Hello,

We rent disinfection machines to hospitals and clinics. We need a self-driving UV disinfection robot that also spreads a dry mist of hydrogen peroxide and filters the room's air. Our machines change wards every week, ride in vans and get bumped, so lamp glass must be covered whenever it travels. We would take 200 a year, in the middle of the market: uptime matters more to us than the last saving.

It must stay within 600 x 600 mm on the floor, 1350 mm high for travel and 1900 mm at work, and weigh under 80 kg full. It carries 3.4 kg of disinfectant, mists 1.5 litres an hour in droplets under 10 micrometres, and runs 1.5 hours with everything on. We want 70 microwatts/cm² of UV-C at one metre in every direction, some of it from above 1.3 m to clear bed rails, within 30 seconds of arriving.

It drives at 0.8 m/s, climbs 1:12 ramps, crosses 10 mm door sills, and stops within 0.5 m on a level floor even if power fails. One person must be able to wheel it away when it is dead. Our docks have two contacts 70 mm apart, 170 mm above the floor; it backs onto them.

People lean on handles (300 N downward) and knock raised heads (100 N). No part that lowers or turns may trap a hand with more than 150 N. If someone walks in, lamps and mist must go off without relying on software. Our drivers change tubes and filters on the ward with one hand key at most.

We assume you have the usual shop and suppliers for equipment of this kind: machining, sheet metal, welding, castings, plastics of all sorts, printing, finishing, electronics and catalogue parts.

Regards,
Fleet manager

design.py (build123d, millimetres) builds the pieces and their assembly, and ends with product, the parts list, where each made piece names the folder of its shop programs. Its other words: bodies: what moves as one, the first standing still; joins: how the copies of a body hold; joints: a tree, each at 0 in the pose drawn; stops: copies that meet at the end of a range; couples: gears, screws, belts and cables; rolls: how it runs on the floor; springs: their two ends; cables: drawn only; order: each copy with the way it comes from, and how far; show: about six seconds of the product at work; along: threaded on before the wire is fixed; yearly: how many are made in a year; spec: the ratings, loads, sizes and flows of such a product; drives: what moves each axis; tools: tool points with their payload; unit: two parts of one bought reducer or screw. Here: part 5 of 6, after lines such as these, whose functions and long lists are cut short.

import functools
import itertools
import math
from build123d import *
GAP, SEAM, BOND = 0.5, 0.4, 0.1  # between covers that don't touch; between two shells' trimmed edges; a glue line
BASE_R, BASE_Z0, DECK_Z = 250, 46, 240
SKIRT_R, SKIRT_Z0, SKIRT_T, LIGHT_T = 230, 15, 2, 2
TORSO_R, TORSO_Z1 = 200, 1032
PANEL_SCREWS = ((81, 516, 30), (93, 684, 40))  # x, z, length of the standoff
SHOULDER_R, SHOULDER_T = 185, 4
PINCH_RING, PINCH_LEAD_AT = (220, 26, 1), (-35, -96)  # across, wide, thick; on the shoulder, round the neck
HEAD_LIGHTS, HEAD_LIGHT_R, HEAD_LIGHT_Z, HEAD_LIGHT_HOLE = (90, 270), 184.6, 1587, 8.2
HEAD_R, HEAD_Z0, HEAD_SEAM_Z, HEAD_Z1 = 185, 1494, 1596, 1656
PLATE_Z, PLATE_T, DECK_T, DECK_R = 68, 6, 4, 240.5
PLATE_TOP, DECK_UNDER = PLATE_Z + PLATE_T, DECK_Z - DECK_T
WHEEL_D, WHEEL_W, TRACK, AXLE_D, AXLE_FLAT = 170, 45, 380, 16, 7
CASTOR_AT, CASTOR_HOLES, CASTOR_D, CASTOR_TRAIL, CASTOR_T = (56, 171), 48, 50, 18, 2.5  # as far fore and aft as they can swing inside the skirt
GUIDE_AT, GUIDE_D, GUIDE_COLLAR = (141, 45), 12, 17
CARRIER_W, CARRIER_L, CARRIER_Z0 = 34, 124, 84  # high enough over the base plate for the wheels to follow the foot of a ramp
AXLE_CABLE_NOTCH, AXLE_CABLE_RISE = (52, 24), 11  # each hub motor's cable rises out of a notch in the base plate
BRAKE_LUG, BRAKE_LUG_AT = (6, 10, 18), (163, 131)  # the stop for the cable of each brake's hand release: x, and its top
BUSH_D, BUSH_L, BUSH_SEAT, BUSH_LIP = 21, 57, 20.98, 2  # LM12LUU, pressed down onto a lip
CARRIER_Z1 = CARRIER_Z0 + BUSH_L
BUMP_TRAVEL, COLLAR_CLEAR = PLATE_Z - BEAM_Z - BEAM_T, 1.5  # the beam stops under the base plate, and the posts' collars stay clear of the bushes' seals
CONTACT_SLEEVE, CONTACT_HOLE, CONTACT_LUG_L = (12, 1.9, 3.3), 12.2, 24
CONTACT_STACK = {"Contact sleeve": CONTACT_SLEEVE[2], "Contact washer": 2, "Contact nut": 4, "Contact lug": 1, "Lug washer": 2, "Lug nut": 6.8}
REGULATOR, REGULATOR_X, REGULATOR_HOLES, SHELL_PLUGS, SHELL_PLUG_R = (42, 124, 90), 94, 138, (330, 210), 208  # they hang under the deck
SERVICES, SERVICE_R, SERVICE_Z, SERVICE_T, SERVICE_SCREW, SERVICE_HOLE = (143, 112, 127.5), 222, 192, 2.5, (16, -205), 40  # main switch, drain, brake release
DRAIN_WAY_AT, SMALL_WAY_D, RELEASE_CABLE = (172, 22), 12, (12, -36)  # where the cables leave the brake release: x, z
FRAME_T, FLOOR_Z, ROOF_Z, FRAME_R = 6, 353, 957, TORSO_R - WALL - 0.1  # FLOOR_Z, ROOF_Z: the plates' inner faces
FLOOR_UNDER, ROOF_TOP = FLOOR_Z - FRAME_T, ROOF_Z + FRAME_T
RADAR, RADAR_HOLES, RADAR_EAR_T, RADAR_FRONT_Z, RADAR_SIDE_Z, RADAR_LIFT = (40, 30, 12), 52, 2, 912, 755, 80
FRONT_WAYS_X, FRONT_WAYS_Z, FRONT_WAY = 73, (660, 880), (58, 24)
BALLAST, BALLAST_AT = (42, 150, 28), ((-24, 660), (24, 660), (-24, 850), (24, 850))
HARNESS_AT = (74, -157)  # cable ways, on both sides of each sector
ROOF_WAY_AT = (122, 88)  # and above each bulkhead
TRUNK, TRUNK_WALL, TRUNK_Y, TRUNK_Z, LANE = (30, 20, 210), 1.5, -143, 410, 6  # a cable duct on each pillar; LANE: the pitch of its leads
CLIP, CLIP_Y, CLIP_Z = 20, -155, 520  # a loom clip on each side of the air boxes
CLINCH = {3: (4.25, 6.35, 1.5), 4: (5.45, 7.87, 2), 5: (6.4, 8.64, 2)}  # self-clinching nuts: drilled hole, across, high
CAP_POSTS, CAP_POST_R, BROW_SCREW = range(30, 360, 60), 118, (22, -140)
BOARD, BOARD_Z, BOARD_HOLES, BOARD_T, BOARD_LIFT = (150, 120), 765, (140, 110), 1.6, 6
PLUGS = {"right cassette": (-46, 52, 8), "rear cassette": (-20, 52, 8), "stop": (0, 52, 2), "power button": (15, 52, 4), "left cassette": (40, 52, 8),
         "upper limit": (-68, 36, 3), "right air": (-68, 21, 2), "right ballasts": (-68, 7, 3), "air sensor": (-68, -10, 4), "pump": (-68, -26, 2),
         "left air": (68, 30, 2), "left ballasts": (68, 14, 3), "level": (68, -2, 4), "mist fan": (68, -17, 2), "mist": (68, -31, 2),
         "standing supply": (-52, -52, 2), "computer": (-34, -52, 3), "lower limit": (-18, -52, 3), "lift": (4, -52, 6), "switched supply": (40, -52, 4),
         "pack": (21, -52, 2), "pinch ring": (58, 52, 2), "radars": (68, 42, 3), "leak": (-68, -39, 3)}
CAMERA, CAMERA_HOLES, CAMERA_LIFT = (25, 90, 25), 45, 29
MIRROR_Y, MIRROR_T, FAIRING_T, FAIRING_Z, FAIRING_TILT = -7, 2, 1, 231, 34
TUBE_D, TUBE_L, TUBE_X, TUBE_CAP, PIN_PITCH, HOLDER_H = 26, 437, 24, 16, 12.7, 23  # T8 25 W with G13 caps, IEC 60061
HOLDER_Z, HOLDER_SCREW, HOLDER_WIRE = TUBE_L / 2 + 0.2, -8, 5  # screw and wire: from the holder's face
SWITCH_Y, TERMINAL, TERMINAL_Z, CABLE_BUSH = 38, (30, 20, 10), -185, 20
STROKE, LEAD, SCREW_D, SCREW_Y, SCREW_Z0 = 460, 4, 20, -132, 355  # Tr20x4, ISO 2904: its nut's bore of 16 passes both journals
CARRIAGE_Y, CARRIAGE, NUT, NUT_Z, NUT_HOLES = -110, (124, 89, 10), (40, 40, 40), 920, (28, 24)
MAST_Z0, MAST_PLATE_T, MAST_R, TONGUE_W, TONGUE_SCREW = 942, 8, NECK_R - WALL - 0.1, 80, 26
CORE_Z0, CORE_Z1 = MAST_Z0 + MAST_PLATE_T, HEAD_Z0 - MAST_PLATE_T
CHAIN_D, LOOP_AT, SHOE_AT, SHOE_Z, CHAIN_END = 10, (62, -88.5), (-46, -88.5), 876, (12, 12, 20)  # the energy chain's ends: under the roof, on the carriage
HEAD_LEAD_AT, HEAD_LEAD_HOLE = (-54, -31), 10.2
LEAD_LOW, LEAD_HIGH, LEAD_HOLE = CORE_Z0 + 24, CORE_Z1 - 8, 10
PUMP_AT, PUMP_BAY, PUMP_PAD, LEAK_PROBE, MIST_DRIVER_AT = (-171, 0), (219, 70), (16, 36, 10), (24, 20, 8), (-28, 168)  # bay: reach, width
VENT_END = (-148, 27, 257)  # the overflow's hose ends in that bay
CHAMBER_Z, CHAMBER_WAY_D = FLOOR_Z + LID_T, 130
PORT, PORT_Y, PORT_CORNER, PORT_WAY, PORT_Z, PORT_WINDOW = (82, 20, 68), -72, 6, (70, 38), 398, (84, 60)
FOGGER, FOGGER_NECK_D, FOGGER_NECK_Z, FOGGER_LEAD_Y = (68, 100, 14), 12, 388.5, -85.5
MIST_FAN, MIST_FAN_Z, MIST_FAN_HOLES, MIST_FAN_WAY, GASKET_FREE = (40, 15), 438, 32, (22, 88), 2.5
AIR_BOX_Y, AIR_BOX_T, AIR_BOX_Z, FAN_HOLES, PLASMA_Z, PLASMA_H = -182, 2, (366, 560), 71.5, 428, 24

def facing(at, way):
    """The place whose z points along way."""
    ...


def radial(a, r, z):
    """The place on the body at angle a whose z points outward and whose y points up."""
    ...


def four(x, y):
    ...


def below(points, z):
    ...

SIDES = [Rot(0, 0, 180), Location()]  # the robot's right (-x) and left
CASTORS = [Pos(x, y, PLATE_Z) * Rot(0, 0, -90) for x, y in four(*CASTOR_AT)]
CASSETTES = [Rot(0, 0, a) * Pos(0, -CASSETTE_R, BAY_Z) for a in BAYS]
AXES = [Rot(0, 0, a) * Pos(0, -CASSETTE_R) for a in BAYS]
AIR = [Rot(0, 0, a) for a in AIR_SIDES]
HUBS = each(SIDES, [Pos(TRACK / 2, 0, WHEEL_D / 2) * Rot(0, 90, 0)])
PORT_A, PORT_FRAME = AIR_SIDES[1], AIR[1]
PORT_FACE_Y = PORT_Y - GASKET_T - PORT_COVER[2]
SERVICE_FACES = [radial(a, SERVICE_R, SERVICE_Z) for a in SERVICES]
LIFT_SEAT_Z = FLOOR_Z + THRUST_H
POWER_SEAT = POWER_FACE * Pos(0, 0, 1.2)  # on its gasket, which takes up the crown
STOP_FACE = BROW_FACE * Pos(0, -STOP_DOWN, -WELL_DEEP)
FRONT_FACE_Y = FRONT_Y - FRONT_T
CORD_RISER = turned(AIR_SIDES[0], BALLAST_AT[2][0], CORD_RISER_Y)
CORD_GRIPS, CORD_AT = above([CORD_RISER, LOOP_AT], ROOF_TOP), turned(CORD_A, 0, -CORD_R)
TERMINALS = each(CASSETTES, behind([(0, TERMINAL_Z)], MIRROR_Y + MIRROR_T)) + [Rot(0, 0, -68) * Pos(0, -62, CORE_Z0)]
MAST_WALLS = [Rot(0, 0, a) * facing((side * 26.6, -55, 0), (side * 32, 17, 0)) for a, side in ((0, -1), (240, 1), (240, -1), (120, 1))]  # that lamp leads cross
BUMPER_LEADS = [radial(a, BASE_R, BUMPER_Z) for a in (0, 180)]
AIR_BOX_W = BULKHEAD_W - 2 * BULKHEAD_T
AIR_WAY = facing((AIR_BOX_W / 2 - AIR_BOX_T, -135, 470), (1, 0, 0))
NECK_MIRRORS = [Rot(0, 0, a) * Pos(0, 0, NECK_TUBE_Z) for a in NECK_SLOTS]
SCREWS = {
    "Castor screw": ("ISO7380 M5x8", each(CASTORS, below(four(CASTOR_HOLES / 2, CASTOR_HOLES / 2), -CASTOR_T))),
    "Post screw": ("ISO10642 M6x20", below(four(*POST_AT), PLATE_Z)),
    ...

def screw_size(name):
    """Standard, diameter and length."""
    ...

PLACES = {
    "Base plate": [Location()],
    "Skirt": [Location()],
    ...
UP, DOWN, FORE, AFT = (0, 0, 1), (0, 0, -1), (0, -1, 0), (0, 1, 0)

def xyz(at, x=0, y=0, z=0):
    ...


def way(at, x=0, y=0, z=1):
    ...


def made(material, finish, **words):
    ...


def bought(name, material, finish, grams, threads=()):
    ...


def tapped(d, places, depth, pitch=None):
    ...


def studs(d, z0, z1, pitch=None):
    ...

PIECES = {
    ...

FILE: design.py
    "Filter hatch": made("ABS", "white paint"),
    "Filter fork": made("ABS", "white plastic"),
    "Filter tray": made("ABS", "white plastic"),
    "Filter": bought("pleated PM2.5 filter in an ABS frame, 80 x 78 x 55", "ABS", "white plastic", 45),
    "Filter seal": bought("foam tape 5 x 3, self-adhesive", "foam", "black rubber", 0.5),
    "Ballast": bought("electronic UV ballast 24 V, 2 x 25 W, with enable input, and outputs for fault (NPN open collector) and lamp on", "aluminium", "light grey paint", 170),
    "Air sensor": bought("air sensor module for peroxide, PM2.5 and humidity, 10 to 30 V 1 W, RS-485", "ABS", "#3c6eb4 plastic", 110),
    "Control board": made("FR4", "green plastic"),
    "Board spacer": bought("nylon spacer 3.2 x 6 x 6", "PA6", "white plastic", 0.2),
    "Depth camera": bought("stereo depth camera 90 x 25 x 25, USB, 5 V 2 W", "aluminium", "black plastic", 72, tapped(3, below([(0, s * CAMERA_HOLES / 2) for s in (-1, 1)], 0), 4)),
    "Camera spacer": bought("aluminium spacer 3.2 x 6 x 29", "aluminium", "aluminium", 2),
    "Short standoff": bought("hexagon standoff M3 x 30, male-female", "brass", "brass", 7, studs(3, 0, -6) + tapped(3, [Pos(0, 0, PANEL_SCREWS[0][2])], 10)),
    "Long standoff": bought("hexagon standoff M3 x 40, male-female", "brass", "brass", 7, studs(3, 0, -6) + tapped(3, [Pos(0, 0, PANEL_SCREWS[1][2])], 10)),
    "Shoulder standoff": bought("hexagon standoff M4 x 65, male-female", "brass", "brass", 20, studs(4, 0, -6) + tapped(4, [Pos(0, 0, TORSO_Z1 - SHOULDER_T - ROOF_TOP)], 10)),
    "Reflector": made("aluminium 5052-H32", "polished aluminium"),
    "Holder nut": bought("self-clinching nut M3", "stainless steel 303", "stainless steel", 0.4, tapped(3, [Pos(0, 0, CLINCH[3][2])], CLINCH[3][2] + 1.4)),
    "Pivot nut": bought("self-clinching nut M4", "stainless steel 303", "stainless steel", 0.7, tapped(4, [Pos(0, 0, CLINCH[4][2])], CLINCH[4][2] + 1.4)),
    "Cassette end": made("aluminium 5052-H32", "polished aluminium"),
    "End mirror": made("aluminium 5052-H32", "polished aluminium"),
    "Cable bush": bought("cable bush 7 x 20 x 3", "silicone", "black rubber", 1),
    "Pivot": made("stainless steel 303", "stainless steel"),
    "Fairing": made("aluminium 5052-H32", "polished aluminium"),
    "Lamp cover": made("ABS", "white paint"),
    "Cover rib": made("ABS", "white plastic"),
    "Lamp holder": bought("lamp holder G13, twist lock with spring clip contacts, UV-proof", "PBT", "light grey plastic", 9),
    "UV lamp": bought("UV-C lamp tube T8 25 W, G13, low ozone", "glass", "#b4f0ff glass", 70),
    "Lamp terminal": bought("push-wire terminal block, 14 poles, 250 V 3 A, adhesive foot", "PA6", "light grey plastic", 7),
    "Motor mount": made("aluminium 6061-T6", "aluminium"),
    "Cassette motor": bought("worm gear motor 24 V 10 rpm, 3.5 N m, 58 x 40, shaft 8 mm, Hall encoder", "zinc", "zinc steel", 350),
    "Cassette motor shaft": bought("worm gear motor 24 V 10 rpm, 3.5 N m, 58 x 40, shaft 8 mm, Hall encoder", "steel", "steel", 10),
    "Bay switch": bought("inductive proximity switch M8 x 1, 10 to 30 V, NPN open collector, 4 mm on all metals", "nickel brass", "nickel", 14, studs(8, 0, 30, 1)),
    "Front base shell": made("ABS", "white paint"),
    "Rear base shell": made("ABS", "white paint"),
    "Sensor band": made("ABS", "black plastic"),
    "Ranger": bought("ultrasonic ranger M16 x 1, 12 V", "ABS", "black plastic", 14, studs(16, 0, -20, 1)),
    "Ranger nut": bought("panel nut M16 x 1", "brass", "nickel", 3, tapped(16, [Pos(0, 0, 3)], 3, 1)),
    "Front bumper": bought("safety contact edge 24 x 9, 525 long, self-adhesive", "rubber EPDM", "black rubber", 110),
    "Rear bumper": bought("safety contact edge 24 x 9, 480 long, self-adhesive", "rubber EPDM", "black rubber", 90),
    "Charging contact": bought("charging contact 26 mm, stud M8, 20 A", "brass", "brass", 24, studs(8, 0, -18)),
    "Contact sleeve": bought("spacer sleeve 8.2 x 12 x 3.3", "brass", "brass", 2),
    "Contact washer": bought("large washer ISO 7093 M8", "stainless steel 304", "stainless steel", 6),
    "Contact nut": {"bought": "ISO4035 M8", "material": "brass", "finish": "brass"},
    "Contact lug": bought("crimp ring terminal M8, 4 mm2, tinned", "copper", "nickel", 3),
    "Lug washer": bought("conical spring washer DIN 6796 M8, pressed flat", "spring steel", "zinc steel", 3),
    "Lug nut": {"bought": "ISO4032 M8", "material": "brass", "finish": "brass"},
    "Charging socket": bought("circular socket GX16, 2 poles, 7 A", "zinc", "nickel", 12, studs(16, 0, -16, 1)),
    "Socket nut": bought("panel nut M16 x 1", "brass", "nickel", 3, tapped(16, [Pos(0, 0, 3)], 3, 1)),
    "Front shell": made("ABS", "white paint"),
    "Rear shell": made("ABS", "white paint"),
    "Shell lug": made("ABS", "white plastic"),
    "Foot lug": made("ABS", "white plastic"),
    "Handle": made("aluminium 6061-T4", "aluminium"),
    "Handle foot": made("aluminium 6061-T6", "white paint"),
    "Handle anchor": made("aluminium 6061-T6", "aluminium"),
    "Panel": made("ABS", "#a0a4a4 paint"),
    "Screw cup": made("ABS", "dark grey plastic"),
    "Camera bezel": made("resin", "#a0a4a4 paint"),
    "Power button": bought("ring-lit latching switch, 22 mm barrel, 30 deep, 5 A, blue 24 V", "stainless steel 304", "stainless steel", 30, studs(22, 0, -12, 1)),
    "Button gasket": bought("panel gasket 22 x 28 x 1.5", "silicone", "black rubber", 0.4),
    "Power key": bought("ring-lit latching switch, 22 mm barrel, 30 deep, 5 A, blue 24 V", "PC", "#6e78ff plastic", 4),
    "Button nut": bought("panel nut M22 x 1", "brass", "nickel", 5, tapped(22, [Pos(0, 0, 3)], 3, 1)),
    "Brow": made("ABS", "white paint"),
    "Brow tongue": made("ABS", "white plastic"),
    "Stop button": bought("emergency stop button 22 mm, low 40 mm head, twist release, 2 NC", "PA6", "black plastic", 30, studs(22, 0, -12, 1)),
    "Stop head": bought("emergency stop button 22 mm, low 40 mm head, twist release, 2 NC", "PA6", "red plastic", 14),
    "Shoulder cap": made("ABS", "white paint"),
    "Neck wiper": made("felt", "grey"),
    "Pinch ring": bought("pressure-sensitive safety foil, ring 168 x 220 x 1, self-adhesive, closes at 10 N, 8k2 end resistor", "PET", "white plastic", 20),
    **{name: {"bought": standard, "finish": "blackened steel" if name in ("Band screw", "Handle screw", "Panel screw") else "stainless steel"} for name, (standard, _) in SCREWS.items()},
}


def every(*names):
    return [f"{name}-{k + 1}" for name in names for k in range(len(PLACES[name]))]


def share(k, parts, *names):
    """The k-th of equal shares of these pieces' copies."""
    return [copy for name in names for n in [len(PLACES[name]) // parts] for copy in every(name)[k * n:(k + 1) * n]]


def place_of(copy):
    name, _, number = copy.rpartition("-")
    return PLACES[name][int(number) - 1]


def put(what, toward=UP, travel=60):
    return {"put": [what] if isinstance(what, str) else what, "from": list(toward), "travel": travel}


def inserted(what, travel=30, sign=1):
    """Steps for copies that come in along their own z; those that come the same way share a step."""
    ways = {}
    for copy in what:
        ways.setdefault(tuple(way(place_of(copy), z=sign)), []).append(copy)
    return [put(some, toward, travel) for toward, some in ways.items()]


def screwed(what):
    what = every(what) if isinstance(what, str) else what
    return inserted(what, screw_size(what[0].rpartition("-")[0])[2] + 2)


def group(name, first, *steps):
    return {"group": name, "steps": [{"put": [first] if isinstance(first, str) else first}, *steps]}


def lamp_steps(k):
    """A G13 tube leaves its holders by a quarter turn, then through their slots."""
    at = place_of(f"UV lamp-{k}")
    return {**put(f"UV lamp-{k}", way(at, 0, -1, 0), 50), "turn": {"at": xyz(at), "axis": list(UP), "angle": 90}}


def bearing(k):
    return [f"Bearing outer-{k}", f"Bearing inner-{k}"]


def wheel_steps(k):
    return [group(f"slide {k + 1}", f"Wheel carrier-{k + 1}", put(share(k, 2, "Ball bush")), put(share(k, 2, "Guide post"), UP, 80)), put(f"@slide {k + 1}", UP, 100),
            *screwed(share(k, 2, "Guide foot screw")), put([f"Hub stator-{k + 1}", f"Hub wheel-{k + 1}"], DOWN, 175), put(f"Axle cap-{k + 1}", DOWN, 70)]


def cassette_steps(k):
    at, lower, upper = CASSETTES[k], 2 * k + 1, 2 * k + 2
    out, back = way(at, 0, -1, 0), way(at, 0, 1, 0)
    ends = [step for n, ball in ((lower, k + 1), (upper, k + 6))
            for step in (group(f"pivot {n}", f"Pivot-{n}", put(bearing(ball), way(place_of(f"Pivot-{n}")), 30)),
                         group(f"end {n}", f"Cassette end-{n}", *inserted([f"End mirror-{n}"], sign=-1), *screwed(share(n - 1, 6, "End mirror screw"))))]
    return [*ends, group(f"cover {k + 1}", f"Lamp cover-{k + 1}", put(share(k, 3, "Cover rib"), out)),
            group(f"cassette {k + 1}", f"Reflector-{k + 1}", put(share(k, 3, "Holder nut"), back, 30), *inserted(share(k, 3, "Pivot nut"), 8),
                  put(f"@end {lower}", DOWN), put(f"Cable bush-{k + 1}", DOWN), put(f"@pivot {lower}", DOWN),
                  put(f"@end {upper}"), put(f"@pivot {upper}"), *screwed(share(k, 3, "Pivot screw")), *screwed(share(k, 3, "Stop screw")),
                  put(f"Lamp terminal-{k + 1}", back), put(share(k, 3, "Fairing"), out), put(every("Lamp holder")[4 * k:4 * k + 4], out), *screwed(share(k, 3, "Holder screw")),
                  put(f"@cover {k + 1}", back), *screwed(share(k, 3, "Rib screw"))),
            put(f"@cassette {k + 1}", UP, 700)]


def air_steps(k):
    out, back = way(AIR[k], 0, -1, 0), way(AIR[k], 0, 1, 0)
    racked = (every("Ballast", "Air sensor"))[4 * k:4 * k + 4]
    return [group(f"air module {k + 1}", f"Air box-{k + 1}", *inserted(share(k, 2, "Air box nut", "Air grommet"), 8), put(share(k, 2, "Top seal", "Plasma seal"), back, 90),
                  put(f"Air fan-{k + 1}", back, 90), *screwed(share(k, 2, "Fan screw")),
                  put(f"Plasma module-{k + 1}", back, 90), *screwed(share(k, 2, "Plasma screw")), put(f"Outlet seal-{k + 1}", out, 30)),
            group(f"side frame {k + 1}", f"Bulkhead-{k + 1}", *inserted(share(k, 2, "Bulkhead nut", "Air seal"), 30), put(f"@air module {k + 1}", out), *screwed(share(k, 2, "Air box screw")),
                  put(racked, out), *screwed(every("Ballast screw")[8 * k:8 * k + 8]), *inserted(share(k, 2, "Loom clip", "Radar standoff")),
                  put(f"Radar-{k + 2}", out), *screwed(share(k + 1, 3, "Radar screw")))]


PORT_OUT = way(PORT_FRAME, 0, -1, 0)
OVER_SILL = [[0, 0, PORT_Z - PORT_WAY[1] / 2 + GAP - CHAMBER_Z], way(PORT_FRAME, 0, -260, 0)]
ORDER = [
    # Chassis
    {"put": ["Base plate-1"]}, put("Skirt-1", DOWN, 70), put("Floor light-1", DOWN, 15), put("Floor light-2", DOWN, 15),
    put(every("Deck post")), *screwed("Post screw"), *[put(share(k, 4, "Castor plate", "Castor fork", "Castor wheel"), DOWN, 80) for k in range(4)], *screwed("Castor screw"),
    *wheel_steps(0), *wheel_steps(1), put("Axle beam-1", DOWN), *screwed("Axle screw"), put(every("Wheel spring"), UP, 110),
    put(every("Converter", "Fuse block", "Branch fuses", "Contactor", "Speaker", "Shell bracket")), *screwed("Power unit screw"), *screwed("Bracket screw"),
    put(every("Battery guard"), UP, 170), *screwed("Guard screw"), put("Battery-1", AFT, 350),
    *[group(f"shelf {k}", f"Electronics shelf-{k}", *inserted([f"Battery pad-{k}"])) for k in (1, 2)], put("@shelf 1", AFT, 130), put("@shelf 2", UP, 170), *screwed("Shelf screw"),
    put("Computer-1", AFT, 90), put("Wheel driver-1", UP, 170), *screwed("Computer screw"),
    group("lidar", "Lidar hanger-1", put("Lidar-1"), *screwed("Lidar screw")),
    group("deck", "Deck-1", put(every("Deck grommet", "Drain grommet"), UP, 10), put("@lidar", DOWN), *screwed("Hanger screw"), put(every("Slot baffle", "Lidar hood")), *screwed("Baffle screw"), *screwed("Hood screw"),
          put(every("Regulator", "Shell plug", "Service bracket"), DOWN), *screwed("Hung unit screw"), *screwed("Service screw"),
          *inserted(every("Main switch", "Main key", "Release body", "Release key"), sign=-1), *inserted(["Drain coupling-1", "Service nut-1", "Service nut-3"]), *inserted(["Service nut-2"], sign=-1)),
    put("@deck"), *screwed("Guide top screw"), put(every("Stand stud"), UP, 20), put(every("Torso stand"), UP, 20),
    # Liquid
    group("tray", "Drip tray-1", put("Spill pipe-1", DOWN, 10), put(every("Tank rail", "Pump pad", "Leak probe"), UP, 30)), put("@tray", UP, 190),
    group("tank", "Tank-1", put(every("Tank seal", "Stem seal"), UP, 10)), put("@tank"),
    *[group(f"strap {k}", f"Tank strap-{k}", put(f"Strap pad-{k}", DOWN, 90)) for k in (1, 2)], put(["@strap 1", "@strap 2"], UP, 100), *screwed("Strap screw"), put(every("Overflow", "Suction lance", "Level switch"), UP, 90),
    put(every("Pump", "Mist driver")), *screwed("Pump screw"), *screwed("Deck unit screw"),
    # Torso frame and lift
    group("lead screw", every("Lead nut", "Lead screw"), put(bearing(4), DOWN, 30), put(bearing(5), UP, 15)),
    *air_steps(0), *air_steps(1),
    group("carriage", "Carriage plate-1", put("@lead screw", FORE), *screwed("Nut screw"), put("Chain shoe-1", AFT), *screwed("Chain shoe screw")),
    *[group(f"pillar {k}", f"Pillar-{k}", put(f"Pillar dowel-{k}", DOWN, 15), put(f"Pillar dowel-{k + 2}", UP, 15)) for k in (1, 2)],
    group("frame", "Frame floor-1", put(every("Frame grommet")[:6] + every("Floor grommet", "Stop pin", "Intake seal"), UP, 15), put(every("Bearing housing")[:3], DOWN), *screwed("Lower housing screw"),
          put(every("Lift motor", "Lift motor shaft"), DOWN), *screwed("Lift motor screw"), put("Thrust housing-1"), *screwed("Thrust housing screw"),
          put(["@pillar 1", "@pillar 2"] + every("Seam post")), *screwed("Pillar foot screw"), *screwed("Seam foot screw"),
          put(every("Rail"), AFT), *screwed("Rail screw"), put(every("Rail block")[:2], UP, 120), put(every("Rail block")[2:]),
          put("Lower buffer-1"), put("@carriage", UP, 120), *screwed("Lift set screw"), *screwed("Block screw"),
          put(["@side frame 1", "@side frame 2"]), *screwed("Bulkhead foot screw")),
    put("@frame", UP, 140), *screwed("Stand screw"), put("Cable duct-1", (-1, 0, 0), 10), put("Cable duct-2", (1, 0, 0), 10),
    group("port", "Port frame-1", *inserted(every("Port insert"), 10, -1)),
    group("chamber wall", "Chamber wall-1", put("@port", PORT_OUT), put("Fan seat-1", AFT), put("Splash plate-1", UP, 70)),
    group("chamber", "Chamber floor-1", put("Standpipe-1", UP, 120), put("@chamber wall"), put("Feed elbow-1", DOWN, 120), put("Mist fan-1", AFT), *screwed("Mist fan screw")),
    group("riser", "Chamber lid-1", put("Riser-1"), put("Duct gland-1"), put("Duct seal-1")),
    put("@chamber", UP, 660), put("Chamber gasket-1", UP, 520), put("@riser", UP, 520), *screwed("Tie rod"), put(every("Tie washer"), UP, 10), put(every("Tie nut"), UP, 10),
    # Mast
    group("foot", "Mast foot-1", put(every("Gusset"), DOWN), *screwed("Gusset top screw")),
    group("neck cover", "Neck cover-1", put(every("Neck rib"))),
    group("mast", "Mast core-1", *inserted(every("Lead grommet"), 6), put("@foot", DOWN), *screwed("Core foot screw"), put("Lamp terminal-4", UP, 560),
          *[put(f"Neck mirror-{k}", way(at, 0, -1, 0)) for k, at in enumerate(NECK_MIRRORS, 1)], *screwed("Mirror screw"),
          *inserted(every("Lamp holder")[12:]), *screwed("Neck holder screw"), put("@neck cover", UP, 560), *screwed("Neck screw"), put("Mast top-1"), *screwed("Core top screw")),
    put("@mast", UP, 100), *screwed("Tongue screw"), *screwed("Gusset screw"),
    group("front plate", "Front plate-1", put(every("Slot grommet"), FORE, 10), put(every("Camera spacer"), FORE), put("Depth camera-1", FORE), *screwed("Camera screw"), put(every("Board spacer"), FORE),
          put("Control board-1", FORE), *screwed("Board screw"), put(every("Short standoff", "Long standoff", "Limit switch"), FORE),
          put(every("Switch nut")[:2], AFT), put(every("Switch nut")[2:4], FORE), put("Radar-1", FORE), *screwed(share(0, 3, "Radar screw"))),
    put("@front plate", FORE), *screwed("Front plate screw"),
    # Cassettes and their drives
    *cassette_steps(0), *cassette_steps(1), *cassette_steps(2),
    group("roof", "Frame roof-1", put("Upper buffer-1", DOWN), put(every("Shoulder standoff", "Handle anchor", "Bay switch") + every("Cord grip")[:2]), put(every("Frame grommet")[6:], UP, 15),
          put("Chain hanger-1", DOWN), *screwed("Chain hanger screw"),
          put(every("Switch nut")[4:]), *screwed("Anchor screw")),
    put("@roof", UP, 550), *screwed("Pillar top screw"), *screwed("Seam top screw"), *screwed("Bulkhead top screw"), put(every("Bearing shim"), UP, 30), put("Bearing housing-4"), *screwed("Upper housing screw"),
    put(every("Motor mount")), *[put(share(k, 3, "Cassette motor", "Cassette motor shaft")) for k in range(3)],
    *screwed("Cassette motor screw"), *inserted(every("Pivot set screw"), 20),
    # Covers
    group("rear base", "Rear base shell-1", put("Rear bumper-1", AFT), put("Sensor band-2", AFT), *inserted(every("Ranger")[2:5] + every("Charging contact", "Charging socket")),
          *[step for name in CONTACT_STACK for step in inserted(every(name), sign=-1)], *inserted(every("Socket nut") + every("Ranger nut")[2:5], sign=-1)),
    group("front base", "Front base shell-1", put("Front bumper-1", FORE), put("Sensor band-1", FORE), *inserted([f"Ranger-{k}" for k in (1, 2, 6)]),
          *inserted([f"Ranger nut-{k}" for k in (1, 2, 6)], sign=-1)),
    put("@rear base", AFT, 260), put("@front base", FORE, 260), *screwed("Band screw"),
    group("rear shell", "Rear shell-1", put(["Shell lug-2", "Shell lug-3"], FORE)), group("front shell", "Front shell-1", put(["Shell lug-1", "Shell lug-4", *every("Foot lug")], AFT)),
    put("@rear shell", AFT, 260), put("@front shell", FORE, 260), *screwed(every("Lug screw")[:4]),
    {"put": every("Lug screw")[4:], "path": [[0, 0, 200], [0, -80, 0]]}, *screwed("Hem screw"),  # through the panel's opening
    put("Handle foot-1", (1, 0, 0)), put("Handle foot-2", (-1, 0, 0)), put("Handle-1"), *screwed("Handle screw"),
    group("panel", "Panel-1", put(every("Screw cup"), AFT), *inserted(every("Camera bezel", "Button gasket")), *inserted(every("Power button", "Power key"), 40), *inserted(["Button nut-1"], sign=-1)),
    put("@panel", FORE, 80), *screwed("Panel screw"),
    group("shoulder", "Brow-1", put("Brow tongue-1", DOWN, 20), *inserted(every("Stop button", "Stop head"), 50), *inserted(["Button nut-2"], sign=-1), put("Shoulder cap-1"), *screwed("Brow screw"), put("Neck wiper-1", DOWN), put("Pinch ring-1")),
    put("@shoulder", UP, 580), *screwed("Shoulder screw"),
    # Head, tubes, atomisers and filters
    group("head", "Head bowl-1", put("Duct collar-1", DOWN), put("Mist duct-1", DOWN), put("Cord grip-3", UP, 10), put("Gland nut-1", DOWN, 10), *inserted(every("Head light")), *inserted(every("Light nut"), sign=-1),
          put("Head dome-1"), *inserted(every("Mist outlet"))),
    put("@head", UP, 520), put(every("Head washer"), UP, 170), *screwed("Head screw"), put("Filler cap-1"), *[lamp_steps(k) for k in range(1, 10)],
    *[put(copy, way(place_of(copy), 0, -1, 0)) for copy in every("Slot cap")], *screwed("Slot cap screw"),
    group("atomisers", "Atomiser block-1", put(every("Atomiser"), UP, 10)), {"put": ["@atomisers"], "path": OVER_SILL},
    put("Port gasket-1", PORT_OUT, 140), put("Port cover-1", PORT_OUT, 140), *screwed("Port screw"), put("Atomiser nut-1", PORT_OUT, 130), put("Atomiser plug-1", PORT_OUT, 130),
    *[step for k in range(2) for step in (group(f"filter {k + 1}", f"Filter hatch-{k + 1}", put(share(k, 2, "Filter fork", "Filter tray"), way(AIR[k], 0, 1, 0)), put(f"Filter-{k + 1}", UP, 70),
                                                put(f"Filter seal-{k + 1}", UP, 10)), put(f"@filter {k + 1}", way(AIR[k], 0, -1, 0), 110))],
]

WHEELS, LAMP_BAYS = ("right", "left"), ("left", "rear", "right")
BODIES = {
    "chassis": ["Base plate-1"],
    "axle": every("Axle beam", "Wheel carrier", "Ball bush", "Hub stator", "Axle cap", "Axle screw"),
    **{f"{s} wheel": [f"Hub wheel-{k + 1}"] for k, s in enumerate(WHEELS)},
    **{f"castor {k}": [f"Castor fork-{k}"] for k in range(1, 5)},
    **{f"castor wheel {k}": [f"Castor wheel-{k}"] for k in range(1, 5)},
    "lead screw": every("Lead screw", "Lift motor shaft", "Lift set screw") + ["Bearing inner-4", "Bearing inner-5"],
    "mast": every("Lead nut", "Rail block", "Carriage plate", "Gusset", "Mast foot", "Mast core", "Lead grommet", "Mast top", "Neck cover", "Head bowl", "Head dome", "Mist outlet", "Filler cap", "Mist duct", "Duct collar",
                  "Head washer", "Block screw", "Nut screw", "Tongue screw", "Gusset screw", "Gusset top screw", "Core foot screw", "Core top screw", "Neck holder screw", "Neck screw", "Head screw",
                  "Neck rib", "Slot cap", "Slot cap screw", "Neck mirror", "Mirror screw", "Head light", "Light nut", "Gland nut", "Chain shoe", "Chain shoe screw")
    + every("Lamp holder")[12:] + every("UV lamp")[6:] + ["Lamp terminal-4", "Cord grip-3"],
    **{f"{s} cassette": share(k, 3, "Reflector", "Holder nut", "Cassette end", "End mirror", "End mirror screw", "Cable bush", "Pivot", "Fairing", "Lamp cover", "Cover rib", "Cassette motor shaft", "Pivot screw", "Holder screw", "Rib screw", "Pivot set screw", "Pivot nut", "Stop screw")
       + every("Lamp holder")[4 * k:4 * k + 4] + every("UV lamp")[2 * k:2 * k + 2] + [f"Bearing inner-{k + 1}", f"Bearing inner-{k + 6}", f"Lamp terminal-{k + 1}"] for k, s in enumerate(LAMP_BAYS)},
    "stop head": ["Stop head-1"],
    "power key": ["Power key-1"],
    "main key": ["Main key-1"],
    "release key": ["Release key-1"],
}


def joint(name, kind, on, moves, at, axis, **words):
    return {"name": name, "type": kind, "on": on, "moves": moves, "at": at, "axis": list(axis), **words}


JOINTS = [
    # The floor holds the sprung axle up; it drops below 0 only into a dip
    joint("suspension", "slide", "chassis", "axle", [0, 0, CARRIER_Z1 - BUSH_L / 2], UP, range=[PLATE_TOP - CARRIER_Z0, BUMP_TRAVEL], holds_by="load"),
    *[joint(f"{s} wheel", "hinge", "axle", f"{s} wheel", xyz(HUBS[k]), (1, 0, 0)) for k, s in enumerate(WHEELS)],
    *[joint(f"castor swivel {k}", "hinge", "chassis", f"castor {k}", xyz(at), UP) for k, at in enumerate(CASTORS, 1)],
    *[joint(f"castor wheel {k}", "hinge", f"castor {k}", f"castor wheel {k}", xyz(at, -CASTOR_TRAIL, 0, CASTOR_D / 2 - PLATE_Z), (1, 0, 0)) for k, at in enumerate(CASTORS, 1)],
    joint("lift", "slide", "chassis", "mast", [0, CARRIAGE_Y, NUT_Z], UP, range=[-STROKE, 0]),
    joint("lead screw", "hinge", "chassis", "lead screw", [0, SCREW_Y, LIFT_SEAT_Z], UP),
    *[joint(f"{s} cassette", "hinge", "chassis", f"{s} cassette", xyz(CASSETTES[k]), UP, range=[0, 180]) for k, s in enumerate(LAMP_BAYS)],
    joint("stop button", "slide", "chassis", "stop head", xyz(STOP_FACE), way(STOP_FACE, z=-1), range=[0, 3]),
    joint("power button", "slide", "chassis", "power key", xyz(POWER_SEAT), way(POWER_SEAT, z=-1), range=[0, 3]),
    joint("main switch", "hinge", "chassis", "main key", xyz(SERVICE_FACES[0]), way(SERVICE_FACES[0]), range=[0, 90]),
    joint("brake release", "hinge", "chassis", "release key", xyz(SERVICE_FACES[2]), way(SERVICE_FACES[2]), range=[0, 90], holds_by=["Release body-1", "Release key-1"]),
]

LAMP_HOLDERS = [ends for k in (0, 4, 8) for ends in ((k + 2, k + 3), (k + 1, k + 4))] + [(k, k + 1) for k in (13, 15, 17)]
JOINS = [
    ["Skirt-1", "Base plate-1", "weld"],  # MIG, stitched from below
    *[[a, b, "weld"] for a, b in (("Chamber wall-1", "Chamber floor-1"), ("Standpipe-1", "Chamber floor-1"), ("Riser-1", "Chamber lid-1"), ("Duct gland-1", "Riser-1"),
                                  ("Fan seat-1", "Chamber wall-1"), ("Splash plate-1", "Chamber wall-1"), ("Port frame-1", "Chamber wall-1"), ("Port frame-1", "Chamber floor-1"))],  # hot gas
    *[[f"Ball bush-{k + 1}", f"Wheel carrier-{k // 2 + 1}", "press"] for k in range(4)],
    *[[copy, "Port frame-1", "press"] for copy in every("Port insert")],
    # Each stem spreads its seal by 0.8, which so grips both it and the tank's hole.
    *[[seal, on, "press"] for stem, seal in zip(every("Overflow", "Suction lance", "Level switch"), every("Stem seal")) for on in (stem, "Tank-1")],
    *[[copy, f"Pillar-{k % 2 + 1}", "press"] for k, copy in enumerate(every("Pillar dowel"))], *[[copy, "Frame floor-1", "press"] for copy in every("Stop pin")],
    *[[f"Bearing inner-{k}", shaft, "press"] for k, shaft in enumerate(every("Pivot")[::2] + 2 * ["Lead screw-1"] + every("Pivot")[1::2], 1)],
    *[[nut, f"{sheet}-{k // each_has + 1}", "press"] for name, sheet, each_has in (("Bulkhead nut", "Bulkhead", 4), ("Air box nut", "Air box", 2), ("Holder nut", "Reflector", 4), ("Pivot nut", "Reflector", 4))
      for k, nut in enumerate(every(name))],
    *[[f"{foam}-{k}", f"{on}-{k}", "glue"] for foam, on in (("Battery pad", "Electronics shelf"), ("Air seal", "Bulkhead"), ("Filter seal", "Filter"), ("Outlet seal", "Air box"), ("Strap pad", "Tank strap"),
                                                           ("Top seal", "Air box"), ("Plasma seal", "Air box"), ("Cable duct", "Pillar")) for k in (1, 2)],
    *[[copy, "Frame floor-1", "glue"] for copy in every("Intake seal")], *[[copy, "Neck cover-1", "glue"] for copy in every("Neck rib")],
    *[[copy, f"Air box-{k // 2 + 1}", "glue"] for k, copy in enumerate(every("Loom clip"))],
    *[[copy, "Drip tray-1", "glue"] for copy in every("Spill pipe", "Tank rail", "Pump pad", "Leak probe")], ["Pinch ring-1", "Shoulder cap-1", "glue"],
    *[[copy, "Skirt-1", "glue"] for copy in every("Floor light")], ["Front bumper-1", "Front base shell-1", "glue"], ["Rear bumper-1", "Rear base shell-1", "glue"],
    ["Drip tray-1", "Deck-1", "glue"], ["Upper buffer-1", "Frame roof-1", "glue"], ["Neck wiper-1", "Shoulder cap-1", "glue"],
    *[[f"Cover rib-{k + 1}", f"Lamp cover-{k // 2 + 1}", "glue"] for k in range(6)],
    *[[f"Shell lug-{k}", "Rear shell-1" if k in (2, 3) else "Front shell-1", "glue"] for k in range(1, 5)], *[[copy, "Front shell-1", "glue"] for copy in every("Foot lug")],
    *[[copy, on, "glue"] for copy, on in zip(every("Lamp terminal"), every("Reflector", "Mast foot"))],
    *[[f"UV lamp-{lamp}", f"Lamp holder-{holder}", "clamp"] for lamp, ends in enumerate(LAMP_HOLDERS, 1) for holder in ends],  # the holders' sprung contacts grip the pins
    *[[copy, "Panel-1", "glue"] for copy in every("Screw cup", "Camera bezel")], ["Brow tongue-1", "Brow-1", "glue"],
    *[[f"Filter fork-{k + 1}", f"Filter hatch-{k // 2 + 1}", "glue"] for k in range(4)], *[[f"Filter tray-{k}", f"Filter hatch-{k}", "glue"] for k in (1, 2)],
    *[[copy, "Head dome-1", "glue"] for copy in every("Mist outlet", "Head bowl")], ["Duct collar-1", "Head bowl-1", "glue"], ["Mist duct-1", "Duct collar-1", "glue"],
    ["Filler cap-1", "Head dome-1", "snap"], *[[f"Filter fork-{k + 1}", f"Air box-{k // 2 + 1}", "snap"] for k in range(4)],
]


def bent(corners, radius):
    """Points and directions along straight runs with round bends."""
    p = [Vector(q) for q in corners]
    ways = [(b - a).normalized() for a, b in zip(p, p[1:])]
    stations = [(p[0], ways[0])]
    for at, u, v in zip(p[1:], ways, ways[1:]):
        lead = radius * math.tan(math.radians(u.get_angle(v) / 2))
        stations += [(at - u * lead, u), (at + v * lead, v)]
    stations.append((p[-1], ways[-1]))
    return [(at, u) for k, (at, u) in enumerate(stations) if k == 0 or (at - stations[k - 1][0]).length > 0.3]


def cable(d, finish, *stretches):
    """stretches: (body, frame, corners). Between two of them the cable hangs free."""
    return {"d": d, "finish": finish, "through": [[body, xyz(frame, *at), way(frame, *u)] for body, frame, corners in stretches for at, u in bent(corners, 3.3 * d)]}

def wire(d, finish, start, out, corners, back, end, *then, on="chassis"):
    """From one port to another; out and back are the straight lengths in front of them."""
    return cable(d, finish, (on, Location(), [xyz(start), xyz(start, z=out), *corners, xyz(end, z=back), xyz(end)]), *then)


def port(copy, x, y, z, toward=UP):
    """Where a lead leaves a copy, in that piece's coordinates."""
    return place_of(copy) * facing((x, y, z), toward)


def plug(name):
    return port("Control board-1", *PLUGS[name][:2], BOARD_T)


def twist(k):
    """The lamp cable's end inside a cassette; it twists half a turn in the hollow pivot."""
    return f"{LAMP_BAYS[k]} cassette", CASSETTES[k], [(0, 0, -240), (0, 0, TERMINAL_Z - TERMINAL[1] / 2)]


def axle(k):
    """The cable of a hub motor and its brake, which flexes with the suspension."""
    side = way(SIDES[k], 1, 0, 0)[0]
    return "axle", Location(), [(side * x, y, WHEEL_D / 2 + z) for x, y, z in ((99, -21, AXLE_CABLE_RISE), (99, 0, 0), (GUIDE_AT[0] - CARRIER_W / 2 - 2, 0, 0))]


def release(k):
    """The end of a brake's Bowden cable, which flexes with the suspension."""
    x, z = way(SIDES[k], BRAKE_LUG_AT[0], 0, 0)[0], BRAKE_LUG_AT[1]
    return "axle", Location(), [(x, 0, z + 20), (x, 0, z)]


def ducted(side, lane):
    """Through the front plate's lower slot, down one of the six lanes of a cable duct, and out through the frame floor."""
    x, row = side * (HARNESS_AT[0] + (lane % 3 - 1) * LANE), (lane // 3 - 0.5) * LANE
    y, way_y, z = TRUNK_Y + row, HARNESS_AT[1] + row, FRONT_WAYS_Z[0] + 3 * row
    return [(x, FRONT_FACE_Y - 22 + 2 * row, z), (x, y, z), (x, y, TRUNK_Z - 5), (x, way_y, FLOOR_Z + 10), (x, way_y, FLOOR_UNDER - 14)]


def over_roof(side, lane):
    """Up behind the panel, over the frame roof outside a shoulder standoff, to which it is tied, and down a grommet to a bulkhead's outer face."""
    x, y, z = side * (HARNESS_AT[0] - lane * LANE), FRONT_FACE_Y - 10, ROOF_TOP + 9 + 4.5 * lane
    down = side * ROOF_WAY_AT[0], ROOF_WAY_AT[1] + 4.5 * (lane - 1.5)
    return [(x, y, ROOF_Z - 14), (x, y, z), (side * 90, -70, z), (side * (CAP_POST_R + 9), 0, z), (*down, z), (*down, ROOF_Z - 20)]


def clipped(k, side, lane):
    """Down one of the four lanes of the clip on an air box's side."""
    x, y = four(4, 4)[lane]
    return [xyz(AIR[k], side * ((AIR_BOX_W + CLIP) / 2 + x), CLIP_Y + y, z) for z in (AIR_BOX_Z[1] + 10, CLIP_Z - 12)]


def air_lead(k):
    """Through its clip, and square into the air box."""
    return [*clipped(k, 1, 3), xyz(AIR[k] * AIR_WAY, z=18)]


def lamp_leads(k, side):
    """From a cassette's terminal to a tube's lower and upper holder."""
    x, z, back = side * TUBE_X, HOLDER_Z + HOLDER_WIRE, MIRROR_Y - FAIRING_T
    lower = [(side * TERMINAL[0] / 2, 2, TERMINAL_Z), (x, 2, TERMINAL_Z), (x, 2, -z), (x, back, -z)]
    upper = [(x / 2, MIRROR_Y + MIRROR_T + TERMINAL[2], TERMINAL_Z), (x / 2, 14, TERMINAL_Z), (x / 2, 14, 170), (x, 14, 200), (x, 14, z), (x, back, z)]
    return [cable(2.5, PTFE, (f"{LAMP_BAYS[k]} cassette", CASSETTES[k], corners)) for corners in (lower, upper)]


def crossing(wall, z):
    """The corners that lead a wire square through a wall of the mast, into the lamp's channel."""
    return [xyz(Pos(0, 0, z) * MAST_WALLS[wall], z=out) for out in (9, -7)]


def neck_lead(x, y, corners, holder):
    """From the mast's terminal to a lamp holder: into a lower one's end, or an upper one's side."""
    start, end = port("Lamp terminal-4", x, y, TERMINAL[2]), port(f"Lamp holder-{holder}", 0, 10, 8, AFT)
    rise = corners[0][2] - xyz(start)[2]
    if holder % 2:
        return wire(2, PTFE, start, rise, corners, abs(corners[-1][2] - xyz(end)[2]), end, on="mast")
    sides = [xyz(place_of(f"Lamp holder-{holder}"), s * 12, 1, HOLDER_H) for s in (-1, 1)]
    return cable(2, PTFE, ("mast", Location(), [xyz(start), xyz(start, z=rise), *corners[:-1], min(sides, key=lambda at: math.dist(at, corners[-1]))]))


RED, BLACK, SIGNAL, PTFE, HOSE = "red plastic", "black rubber", "grey", "white plastic", "clear"
LEFT, RIGHT = (1, 0, 0), (-1, 0, 0)
# The mast's cable rises through the roof, comes down through a second gland, and runs in an energy chain that hangs in a U behind the carriage.
FEED, ARCH_Z = port("Ballast-3", 0, 52, BALLAST[2]), ROOF_TOP + 32
MAST_CABLE = [cable(5, PTFE, ("chassis", Location(), [xyz(FEED), (*CORD_RISER, xyz(FEED)[2]), (*CORD_RISER, ARCH_Z), (*LOOP_AT, ARCH_Z), (*LOOP_AT, ROOF_Z - CHAIN_END[2])])),
              cable(CHAIN_D, "black plastic", ("chassis", Location(), [(*LOOP_AT, ROOF_Z - CHAIN_END[2]), (*LOOP_AT, SHOE_Z - STROKE / 2)]), ("mast", Location(), [(*SHOE_AT, SHOE_Z - 1), (*SHOE_AT, SHOE_Z)])),
              cable(5, PTFE, ("mast", Location(), [(*SHOE_AT, SHOE_Z), (*SHOE_AT, SHOE_Z + 31), (*CORD_AT, MAST_Z0 - 13), (*CORD_AT, CORE_Z0 + 35),
                                                   xyz(TERMINALS[3], -5, 0, 35), xyz(TERMINALS[3], -5, 0, TERMINAL[2])]))]

# Rails, all from the pack, 21 to 29.4 V, 40 Ah. Every cable has its return; the pack and the dock contacts have single cores.
#   On and off: the main switch at the back cuts the pack's plus. The power button closes the pack's switch input, and the board holds
#     that closed until the computer has shut down. With it open the pack gives nothing, and no rail is live.
#   Charging: dock contacts, 20 A fuse, and socket, 7.5 A fuse, into the pack's charge lead, whose diode keeps them dead to the touch.
#   Standing, 5 A fuse: the board's logic and sensors, and the converter for 12 V 5 A, which feeds the floor lights, the computer and through it
#     lidar, depth camera, rangers (RS-485) and speaker.
#   Switched, 40 A fuse, 4 mm2: the contactor, whose coil the board feeds through the stop button's two NC contacts. Behind it, 30 A each:
#     the wheel driver (hub motors with Hall sensors and encoders, both bumpers, CAN), which also holds the wheels' brakes open, so that
#     their springs close them at a stop, a blown fuse or a flat pack; and the regulator. The key at the back opens both brakes by Bowden cables,
#     without power; its switch, on the wheel driver's inhibit input, keeps the motors off until it is turned back.
#   Regulated, 24 V 25 A: mist driver, 8.3 A on 15 (nine atomisers); four ballasts, 8.6 A on 15, and one, 2.5 A on 5 (nine tubes; enable and
#     fault lines to the board; the head's lights on the neck ballast's lamp-on output); the board's bridges and outputs, on 7.5.
# The board: a bridge with a current limit and an encoder input each for lift and cassettes; inputs for the limit and bay switches, the pack's voltage,
#   the level probe's low and full, and the leak probe, which stops the pump; outputs for pump, mist fan, air fans with plasma modules; RS-485 for the
#   air sensor, CAN for the computer. The pinch ring is watched through its end resistor: pressed, cut or unplugged, it bars the way down.
#   The enable lines of ballasts and mist return through the three radars' contacts in series: a person in the room cuts both, whatever the program does.
# No lead passes between a cassette and the neck: they go down the ducts on the pillars, or over the frame roof and down the bulkheads' outer faces.
CABLES = [
    # Pack, charging and the standing rail
    wire(5, RED, port("Battery-1", 14, 124, 90), 20, [(83, 115, 173)], 27, port("Main switch-1", -10, -22, -20, FORE)),
    wire(5, RED, port("Main switch-1", 10, -22, -20, FORE), 16, [(59, 200, 149), (-66, 198, 147)], 13, port("Fuse block-1", 14, 11, 40)),
    wire(3, SIGNAL, plug("pack"), 11, [*ducted(1, 3), (63, -148, 306), (45, -125, 225), (26, -92, 229), (-70, 62, 232), (-64, 126, 174)], 3, port("Battery-1", -20, 123, 78, RIGHT)),
    wire(5, BLACK, port("Battery-1", 0, 124, 90), 16, [(-21, 131, 184), (-76, 115, 162)], 8, port("Fuse block-1", 14, -11, 40)),
    wire(3.5, RED, port("Battery-1", -12, 124, 90), 20, [(-80, 116, 149)], 7, port("Fuse block-1", 14, 0, 40)),
    wire(3.5, RED, port("Contact lug-1", 0, CONTACT_LUG_L, -2, AFT), 14, [], 12, port("Shell plug-2", -14, 11, 17)),
    wire(3.5, BLACK, port("Contact lug-2", 0, CONTACT_LUG_L, -2, AFT), 14, [], 22, port("Shell plug-2", -14, 19, 17)),
    wire(4, BLACK, port("Charging socket-1", 0, 0, -16, DOWN), 16, [], 6, port("Shell plug-2", 14, 19, 17)),
    wire(7, BLACK, port("Shell plug-2", 0, -3, 20), 10, [], 10, port("Fuse block-1", -5, 12, 40)),
    wire(4, BLACK, plug("standing supply"), 16, [*ducted(-1, 4), (-59, -144, 274), (-45, -132, 215), (-72, -109, 184), (-73, 39, 197)], 31, port("Fuse block-1", -14, 0, 40)),
    wire(4, BLACK, port("Fuse block-1", -14, -11, 40), 13, [(-99, 111, 136), (-27, 124, 139), (81, 117, 140)], 15, port("Converter-1", -10, 0, 50)),
    wire(4, BLACK, port("Converter-1", 10, 0, 50), 21, [], 7, port("Computer-1", 66, 20, 22, LEFT)),
    wire(4, SIGNAL, port("Converter-1", -10, -14, 50), 44, [(169, 83, 70)], 9, radial(128, SKIRT_R - SKIRT_T - LIGHT_T, SKIRT_Z0 + 7) * Rot(180, 0, 0)),
    wire(4, SIGNAL, port("Converter-1", 10, -14, 50), 19, [(107, 4, 127), (119, -65, 105), (168, -80, 74)], 9, radial(52, SKIRT_R - SKIRT_T - LIGHT_T, SKIRT_Z0 + 7) * Rot(180, 0, 0)),
    # The switched rail
    wire(8, BLACK, port("Fuse block-1", 2, 0, 40), 19, [(-80, 52, 165)], 26, port("Contactor-1", -9, 7, 58)),
    wire(8, BLACK, port("Contactor-1", 9, -7, 58), 28, [(-63, -178, 161), (62, -178, 156)], 21, port("Branch fuses-1", -12, -9, 40)),
    wire(7, BLACK, port("Branch fuses-1", 2, -10, 40), 25, [(77, -178, 148), (-91, -210, 148)], 26, port("Wheel driver-1", 66, -10, 13, LEFT)),
    wire(7, BLACK, port("Branch fuses-1", 0, 18, 28, AFT), 13, [], 18, port("Regulator-1", 6, 10, REGULATOR[2])),
    wire(7, BLACK, port("Regulator-1", -6, 40, REGULATOR[2]), 17, [], 7, port("Branch fuses-1", -12, 18, 28, AFT)),
    wire(6, BLACK, port("Branch fuses-1", 14, 9, 40), 20, [(93, -11, 136), (103, 69, 141), (99, 138, 250), (72, 148, 298)], 22, port("Mist driver-1", 40, 10, 40)),
    wire(5, BLACK, plug("switched supply"), 16, [*ducted(1, 0), (52, -150, 273), (51, -130, 224), (70, -115, 179)], 5, port("Branch fuses-1", -14, 9, 40)),
    wire(4, SIGNAL, port("Branch fuses-1", -4, 2, 40), 10, [(104, -113, 135), (20, -123, 142), (-81, -117, 148)], 15, port("Contactor-1", 8, 8, 58)),
    wire(5, BLACK, port("Branch fuses-1", 3, 11, 40), 31, [(108, 65, 141), (108, 144, 254), (106, 141, 383), *clipped(0, 1, 1)[::-1]], 12, port("Ballast-2", 0, -30, 28)),
    wire(4, BLACK, port("Branch fuses-1", 14, -6, 40), 27, [(113, -23, 137), (114, 71, 138), (105, 127, 222), (100, 144, 249), (61, 160, 304), (-75, 145, 321), (-92, 142, 346), *clipped(1, -1, 1)[::-1]], 10, port("Ballast-5", 0, -30, 28)),
    wire(4, BLACK, port("Ballast-2", 0, 30, 28), 16, [], 15, port("Ballast-1", 0, 30, 28)),
    wire(4, BLACK, port("Ballast-1", 10, 64, 17, AFT), 5, [], 5, port("Ballast-3", 10, -64, 17, FORE)),
    wire(4, BLACK, port("Ballast-2", -10, 64, 17, AFT), 5, [], 5, port("Ballast-4", -10, -64, 17, FORE)),
    # Wheels and bumpers
    wire(7, BLACK, port("Wheel driver-1", 66, 20, 13, LEFT), 22, [], 7, facing((-99, -80, 100), FORE), axle(0)),
    wire(7, BLACK, port("Wheel driver-1", -66, 20, 13, RIGHT), 22, [], 6, facing((99, -80, 100), FORE), axle(1)),
    wire(5, BLACK, port("Release body-1", RELEASE_CABLE[0], 0, RELEASE_CABLE[1], DOWN), 10, [(85, 95, 232), (-110, 92, 232)], 14, facing((-BRAKE_LUG_AT[0], 60, 210), AFT), release(0)),
    wire(5, BLACK, port("Release body-1", -RELEASE_CABLE[0], 0, RELEASE_CABLE[1], DOWN), 14, [], 6, facing((BRAKE_LUG_AT[0] - 2, 45, 192), AFT), release(1)),
    wire(3, SIGNAL, port("Release body-1", 0, -12, -SERVICE_T - 28, DOWN), 38, [(119, -100, 185), (95, -152, 196)], 14, port("Wheel driver-1", -50, -45, 12, FORE)),
    wire(3, SIGNAL, port("Wheel driver-1", -10, -45, 12, FORE), 10, [], 10, port("Shell plug-1", 10, -3, 20)),
    wire(3, SIGNAL, port("Shell plug-1", 14, 19, 17), 10, [], 10, BUMPER_LEADS[0] * Rot(180, 0, 0)),
    wire(3, SIGNAL, port("Wheel driver-1", 50, -45, 12, FORE), 12, [(-66, -111, 217), (-88, 83, 206)], 11, port("Shell plug-2", 13, -3, 20)),
    wire(3, SIGNAL, port("Shell plug-2", -19, 19, 9, RIGHT), 6, [], 25, BUMPER_LEADS[1] * Rot(180, 0, 0)),
    # The computer
    wire(4, SIGNAL, port("Computer-1", -66, -20, 22, RIGHT), 26, [(-70, -109, 210)], 14, port("Wheel driver-1", 35, -45, 12, FORE)),
    wire(4, SIGNAL, plug("computer"), 15, [*ducted(-1, 3), (-47, -140, 249), (-49, -146, 209), (-67, -112, 181), (-79, 57, 182), (-90, 134, 182)], 9, port("Computer-1", -66, -40, 22, RIGHT)),
    wire(4, SIGNAL, port("Computer-1", 66, -20, 22, LEFT), 10, [(91, 128, 148), (86, 28, 139), (77, -64, 142), (66, -116, 171), (14, -140, 204)], 6, port("Lidar-1", -14, 25, 12, AFT)),
    wire(4, SIGNAL, port("Depth camera-1", 0, -45, 12, FORE), 14, [(21, -200, 569), *ducted(1, 1), (60, -149, 285), (40, -128, 230), (30, 124, 227), (88, 158, 197)], 9, port("Computer-1", 66, -40, 22, LEFT)),
    wire(4, SIGNAL, port("Computer-1", -66, 0, 22, RIGHT), 10, [(-91, 128, 134), (-81, 18, 117), (-91, -146, 95)], 11, port("Speaker-1", 0, 18, 12, AFT)),
    wire(3, SIGNAL, port("Computer-1", -66, 20, 22, RIGHT), 10, [], 10, port("Shell plug-2", -13, -3, 20)),
    wire(3, SIGNAL, port("Shell plug-2", 19, 19, 9, LEFT), 15, [], 12, port("Ranger-5", 0, 4, -20, DOWN)),
    wire(3, SIGNAL, port("Ranger-5", 0, -4, -20, DOWN), 10, [], 10, port("Ranger-4", 0, 4, -20, DOWN)),
    wire(3, SIGNAL, port("Ranger-4", 0, -4, -20, DOWN), 10, [], 10, port("Ranger-3", 0, 4, -20, DOWN)),
    wire(3, SIGNAL, port("Computer-1", -66, 40, 22, RIGHT), 19, [(-127, 133, 140)], 9, port("Shell plug-1", -10, -3, 20)),
    wire(3, SIGNAL, port("Shell plug-1", -14, 19, 17), 2, [], 12, port("Ranger-6", 0, -4, -20, DOWN)),
    wire(3, SIGNAL, port("Ranger-2", 0, -4, -20, DOWN), 10, [], 10, port("Ranger-1", 0, 4, -20, DOWN)),
    wire(3, SIGNAL, port("Ranger-1", 0, -4, -20, DOWN), 10, [], 10, port("Ranger-6", 0, 4, -20, DOWN)),
    # Lift, cassettes and buttons
    wire(5, BLACK, plug("lift"), 16, [*ducted(-1, 0)], 20, port("Lift motor-1", 0, 20.5, 50, AFT)),
    wire(3, SIGNAL, plug("upper limit"), 6, [(-45, -202, 842)], 9, port("Limit switch-1", 0, 0, 34)),
    wire(3, SIGNAL, plug("lower limit"), 19, [(-15, -205, 579)], 9, port("Limit switch-2", 0, 0, 34)),
    wire(5, BLACK, plug("left cassette"), 19, [(52, -166, 967), (70, -99, 974), (87, -39, 976), (130, 36, 965)], 16, port("Cassette motor-1", -100, 6, 16, RIGHT)),
    wire(5, BLACK, plug("rear cassette"), 18, [(-46, -177, 963), (-79, -70, 988), (-94, -12, 998)], 10, port("Cassette motor-2", -100, 6, 16, RIGHT)),
    wire(5, BLACK, plug("right cassette"), 28, [(-45, -193, 889)], 16, port("Cassette motor-3", -100, 6, 16, RIGHT)),
    wire(2.5, SIGNAL, port("Cassette motor-1", -100, -8, 16, RIGHT), 11, [(133, 27, 986)], 11, port("Bay switch-1", 0, 0, 34)),
    wire(2.5, SIGNAL, port("Cassette motor-2", -100, -8, 16, RIGHT), 11, [(-90, 102, 986)], 11, port("Bay switch-2", 0, 0, 34)),
    wire(2.5, SIGNAL, port("Cassette motor-3", -100, -8, 16, RIGHT), 13, [(-35, -110, 1002)], 10, port("Bay switch-3", 0, 0, 34)),
    wire(4, BLACK, plug("stop"), 27, [(8, -177, 904)], 11, port("Stop button-1", 0, 0, -28, DOWN)),
    wire(4, BLACK, plug("power button"), 28, [(20, -187, 848)], 14, port("Power button-1", 0, 0, -30, DOWN)),
    wire(3, SIGNAL, plug("pinch ring"), 12, [(-16, -162, 972)], 7, facing((*PINCH_LEAD_AT, TORSO_Z1), DOWN)),
    wire(3, SIGNAL, plug("radars"), 8, [], 4, port("Radar-1", 14, -RADAR[1] / 2, 6, FORE)),
    wire(3, SIGNAL, port("Radar-1", RADAR[0] / 2, 10, 6, LEFT), 14, [*over_roof(1, 2)], 30, port("Radar-2", 0, RADAR[1] / 2, 6, AFT)),
    wire(3, SIGNAL, port("Radar-1", -RADAR[0] / 2, 10, 6, RIGHT), 14, [*over_roof(-1, 3)], 30, port("Radar-3", 0, RADAR[1] / 2, 6, AFT)),
    # Air and mist
    wire(4, SIGNAL, plug("left air"), 15, [*over_roof(1, 1), (107, 114, 715), *air_lead(0)], 20, port("Air fan-1", 30, 27, 25)),
    wire(4, SIGNAL, port("Air fan-1", -37, 22, 25), 5, [], 12, port("Plasma module-1", -44, -120, PLASMA_Z + PLASMA_H)),
    wire(4, SIGNAL, plug("right air"), 15, [*over_roof(-1, 1), (-147, 67, 771), *air_lead(1)], 20, port("Air fan-2", 30, 27, 25)),
    wire(4, SIGNAL, port("Air fan-2", -37, 22, 25), 5, [], 12, port("Plasma module-2", -44, -120, PLASMA_Z + PLASMA_H)),
    wire(3, SIGNAL, plug("air sensor"), 11, [(-58, -175, 835), *over_roof(-1, 2)], 11, port("Air sensor-1", 0, 0, 28)),
    wire(4, SIGNAL, plug("mist fan"), 17, [*ducted(1, 5), (95, -115, 341), (119, -28, 339), (81, -18, 345), (54, 14, 337), (*MIST_FAN_WAY, FLOOR_UNDER - 11), (*MIST_FAN_WAY, FLOOR_Z + 12)], 45, port("Mist fan-1", 0, -20, 8, FORE)),
    wire(4, SIGNAL, plug("pump"), 13, [*ducted(-1, 2), (-136, -105, 293), (-152, -88, 282)], 3, port("Pump-1", -6, -21, 16, FORE)),
    wire(2.5, SIGNAL, plug("leak"), 9, [*ducted(-1, 5), (-102, -127, 319), (-152, -65, 287), (-160, -34, 267)], 11, port("Leak probe-1", 8, -LEAK_PROBE[1] / 2, 5, FORE)),
    wire(3, SIGNAL, plug("level"), 19, [*ducted(1, 2), (89, -130, 331), (81, -21, 341)], 2, port("Level switch-1", 0, -10, 9, FORE)),
    wire(3, SIGNAL, plug("mist"), 11, [*ducted(1, 4), (61, -131, 333), (55, -84, 337), (47, -23, 342), (34, 98, 339)], 5, port("Mist driver-1", 40, -10, 40)),
    wire(5, BLACK, port("Mist driver-1", -10, -10, 40), 8, [(-29, 105, 334), (-36, 68, 339)], 44, port("Atomiser plug-1", 0, -14, PORT_FACE_Y - FOGGER_LEAD_Y, FORE)),
    wire(6, HOSE, port("Suction lance-1", -22, 0, 7, RIGHT), 8, [], 24, port("Pump-1", 10, 0, 62)),
    wire(6, HOSE, port("Pump-1", -10, 0, 62), 24, [], 90, port("Feed elbow-1", -22, 0, 15, RIGHT)),
    # The drain is on the pump's pressure side, below the chamber: with a hose plugged in, the pump empties the tank through it.
    wire(6, HOSE, port("Feed elbow-1", 22, 0, 15, LEFT), 4, [(129, 2, 335), (*DRAIN_WAY_AT, DECK_Z + 50), (*DRAIN_WAY_AT, DECK_UNDER - 14)], 16, port("Drain coupling-1", 0, 0, -26, DOWN)),
    wire(8, HOSE, port("Overflow-1", -22, 0, 8, RIGHT), 20, [], 82, Pos(*VENT_END)),
    # Lamps
    wire(3, SIGNAL, plug("left ballasts"), 8, [(72, -181, 802), *over_roof(1, 0)], 16, port("Ballast-1", 0, -30, 28)),
    wire(3, SIGNAL, plug("right ballasts"), 7, [(-72, -180, 789), *over_roof(-1, 0)], 11, port("Ballast-5", 0, 30, 28)),
    wire(5, PTFE, port("Ballast-1", 0, -64, 17, FORE), 14, [*clipped(0, -1, 1), (173, 11, 358), (172, 6, 341), (153, -67, 307)], 17, AXES[0] * facing((0, 0, 331), DOWN), twist(0)),
    wire(5, PTFE, port("Ballast-2", 0, -64, 17, FORE), 13, [*clipped(0, 1, 2), (92, 145, 342), (59, 157, 315)], 25, AXES[1] * facing((0, 0, 331), DOWN), twist(1)),
    wire(5, PTFE, port("Ballast-5", 0, -64, 17, FORE), 15, [*clipped(1, 1, 0), (-169, 14, 358), (-168, 6, 338), (-153, -69, 306)], 15, AXES[2] * facing((0, 0, 331), DOWN), twist(2)),
    *[lead for k in range(3) for side in (-1, 1) for lead in lamp_leads(k, side)],
    wire(4, PTFE, port("Ballast-4", 0, 30, 28), 16, [], 15, port("Ballast-3", 0, 30, 28)),
    *MAST_CABLE,
    wire(4, PTFE, port("Lamp terminal-4", 5, 0, TERMINAL[2]), 60, [(*HEAD_LEAD_AT, LEAD_LOW + 90), (*HEAD_LEAD_AT, HEAD_Z0 + 45)], 25, port("Head light-2", 0, -2, -16, DOWN), on="mast"),
    wire(4, PTFE, port("Head light-2", 0, 2, -16, DOWN), 25, [(0, 90, HEAD_LIGHT_Z)], 25, port("Head light-1", 0, 0, -16, DOWN), on="mast"),
    neck_lead(10, -5, crossing(0, LEAD_LOW), 13), neck_lead(10, 5, crossing(0, LEAD_HIGH), 14),
    neck_lead(0, -5, crossing(1, LEAD_LOW - 2) + crossing(2, LEAD_LOW - 2)[::-1] + crossing(3, LEAD_LOW - 2), 15),
    neck_lead(-10, 5, crossing(1, LEAD_LOW + 2) + crossing(2, LEAD_LOW + 2)[::-1] + [(8, 56, LEAD_LOW + 2), (8, 56, LEAD_HIGH)] + crossing(3, LEAD_HIGH), 16),
    neck_lead(-10, -5, crossing(1, LEAD_LOW), 17), neck_lead(0, 5, crossing(1, LEAD_HIGH), 18),
]

product = {
    "name": "UV and mist disinfection robot",
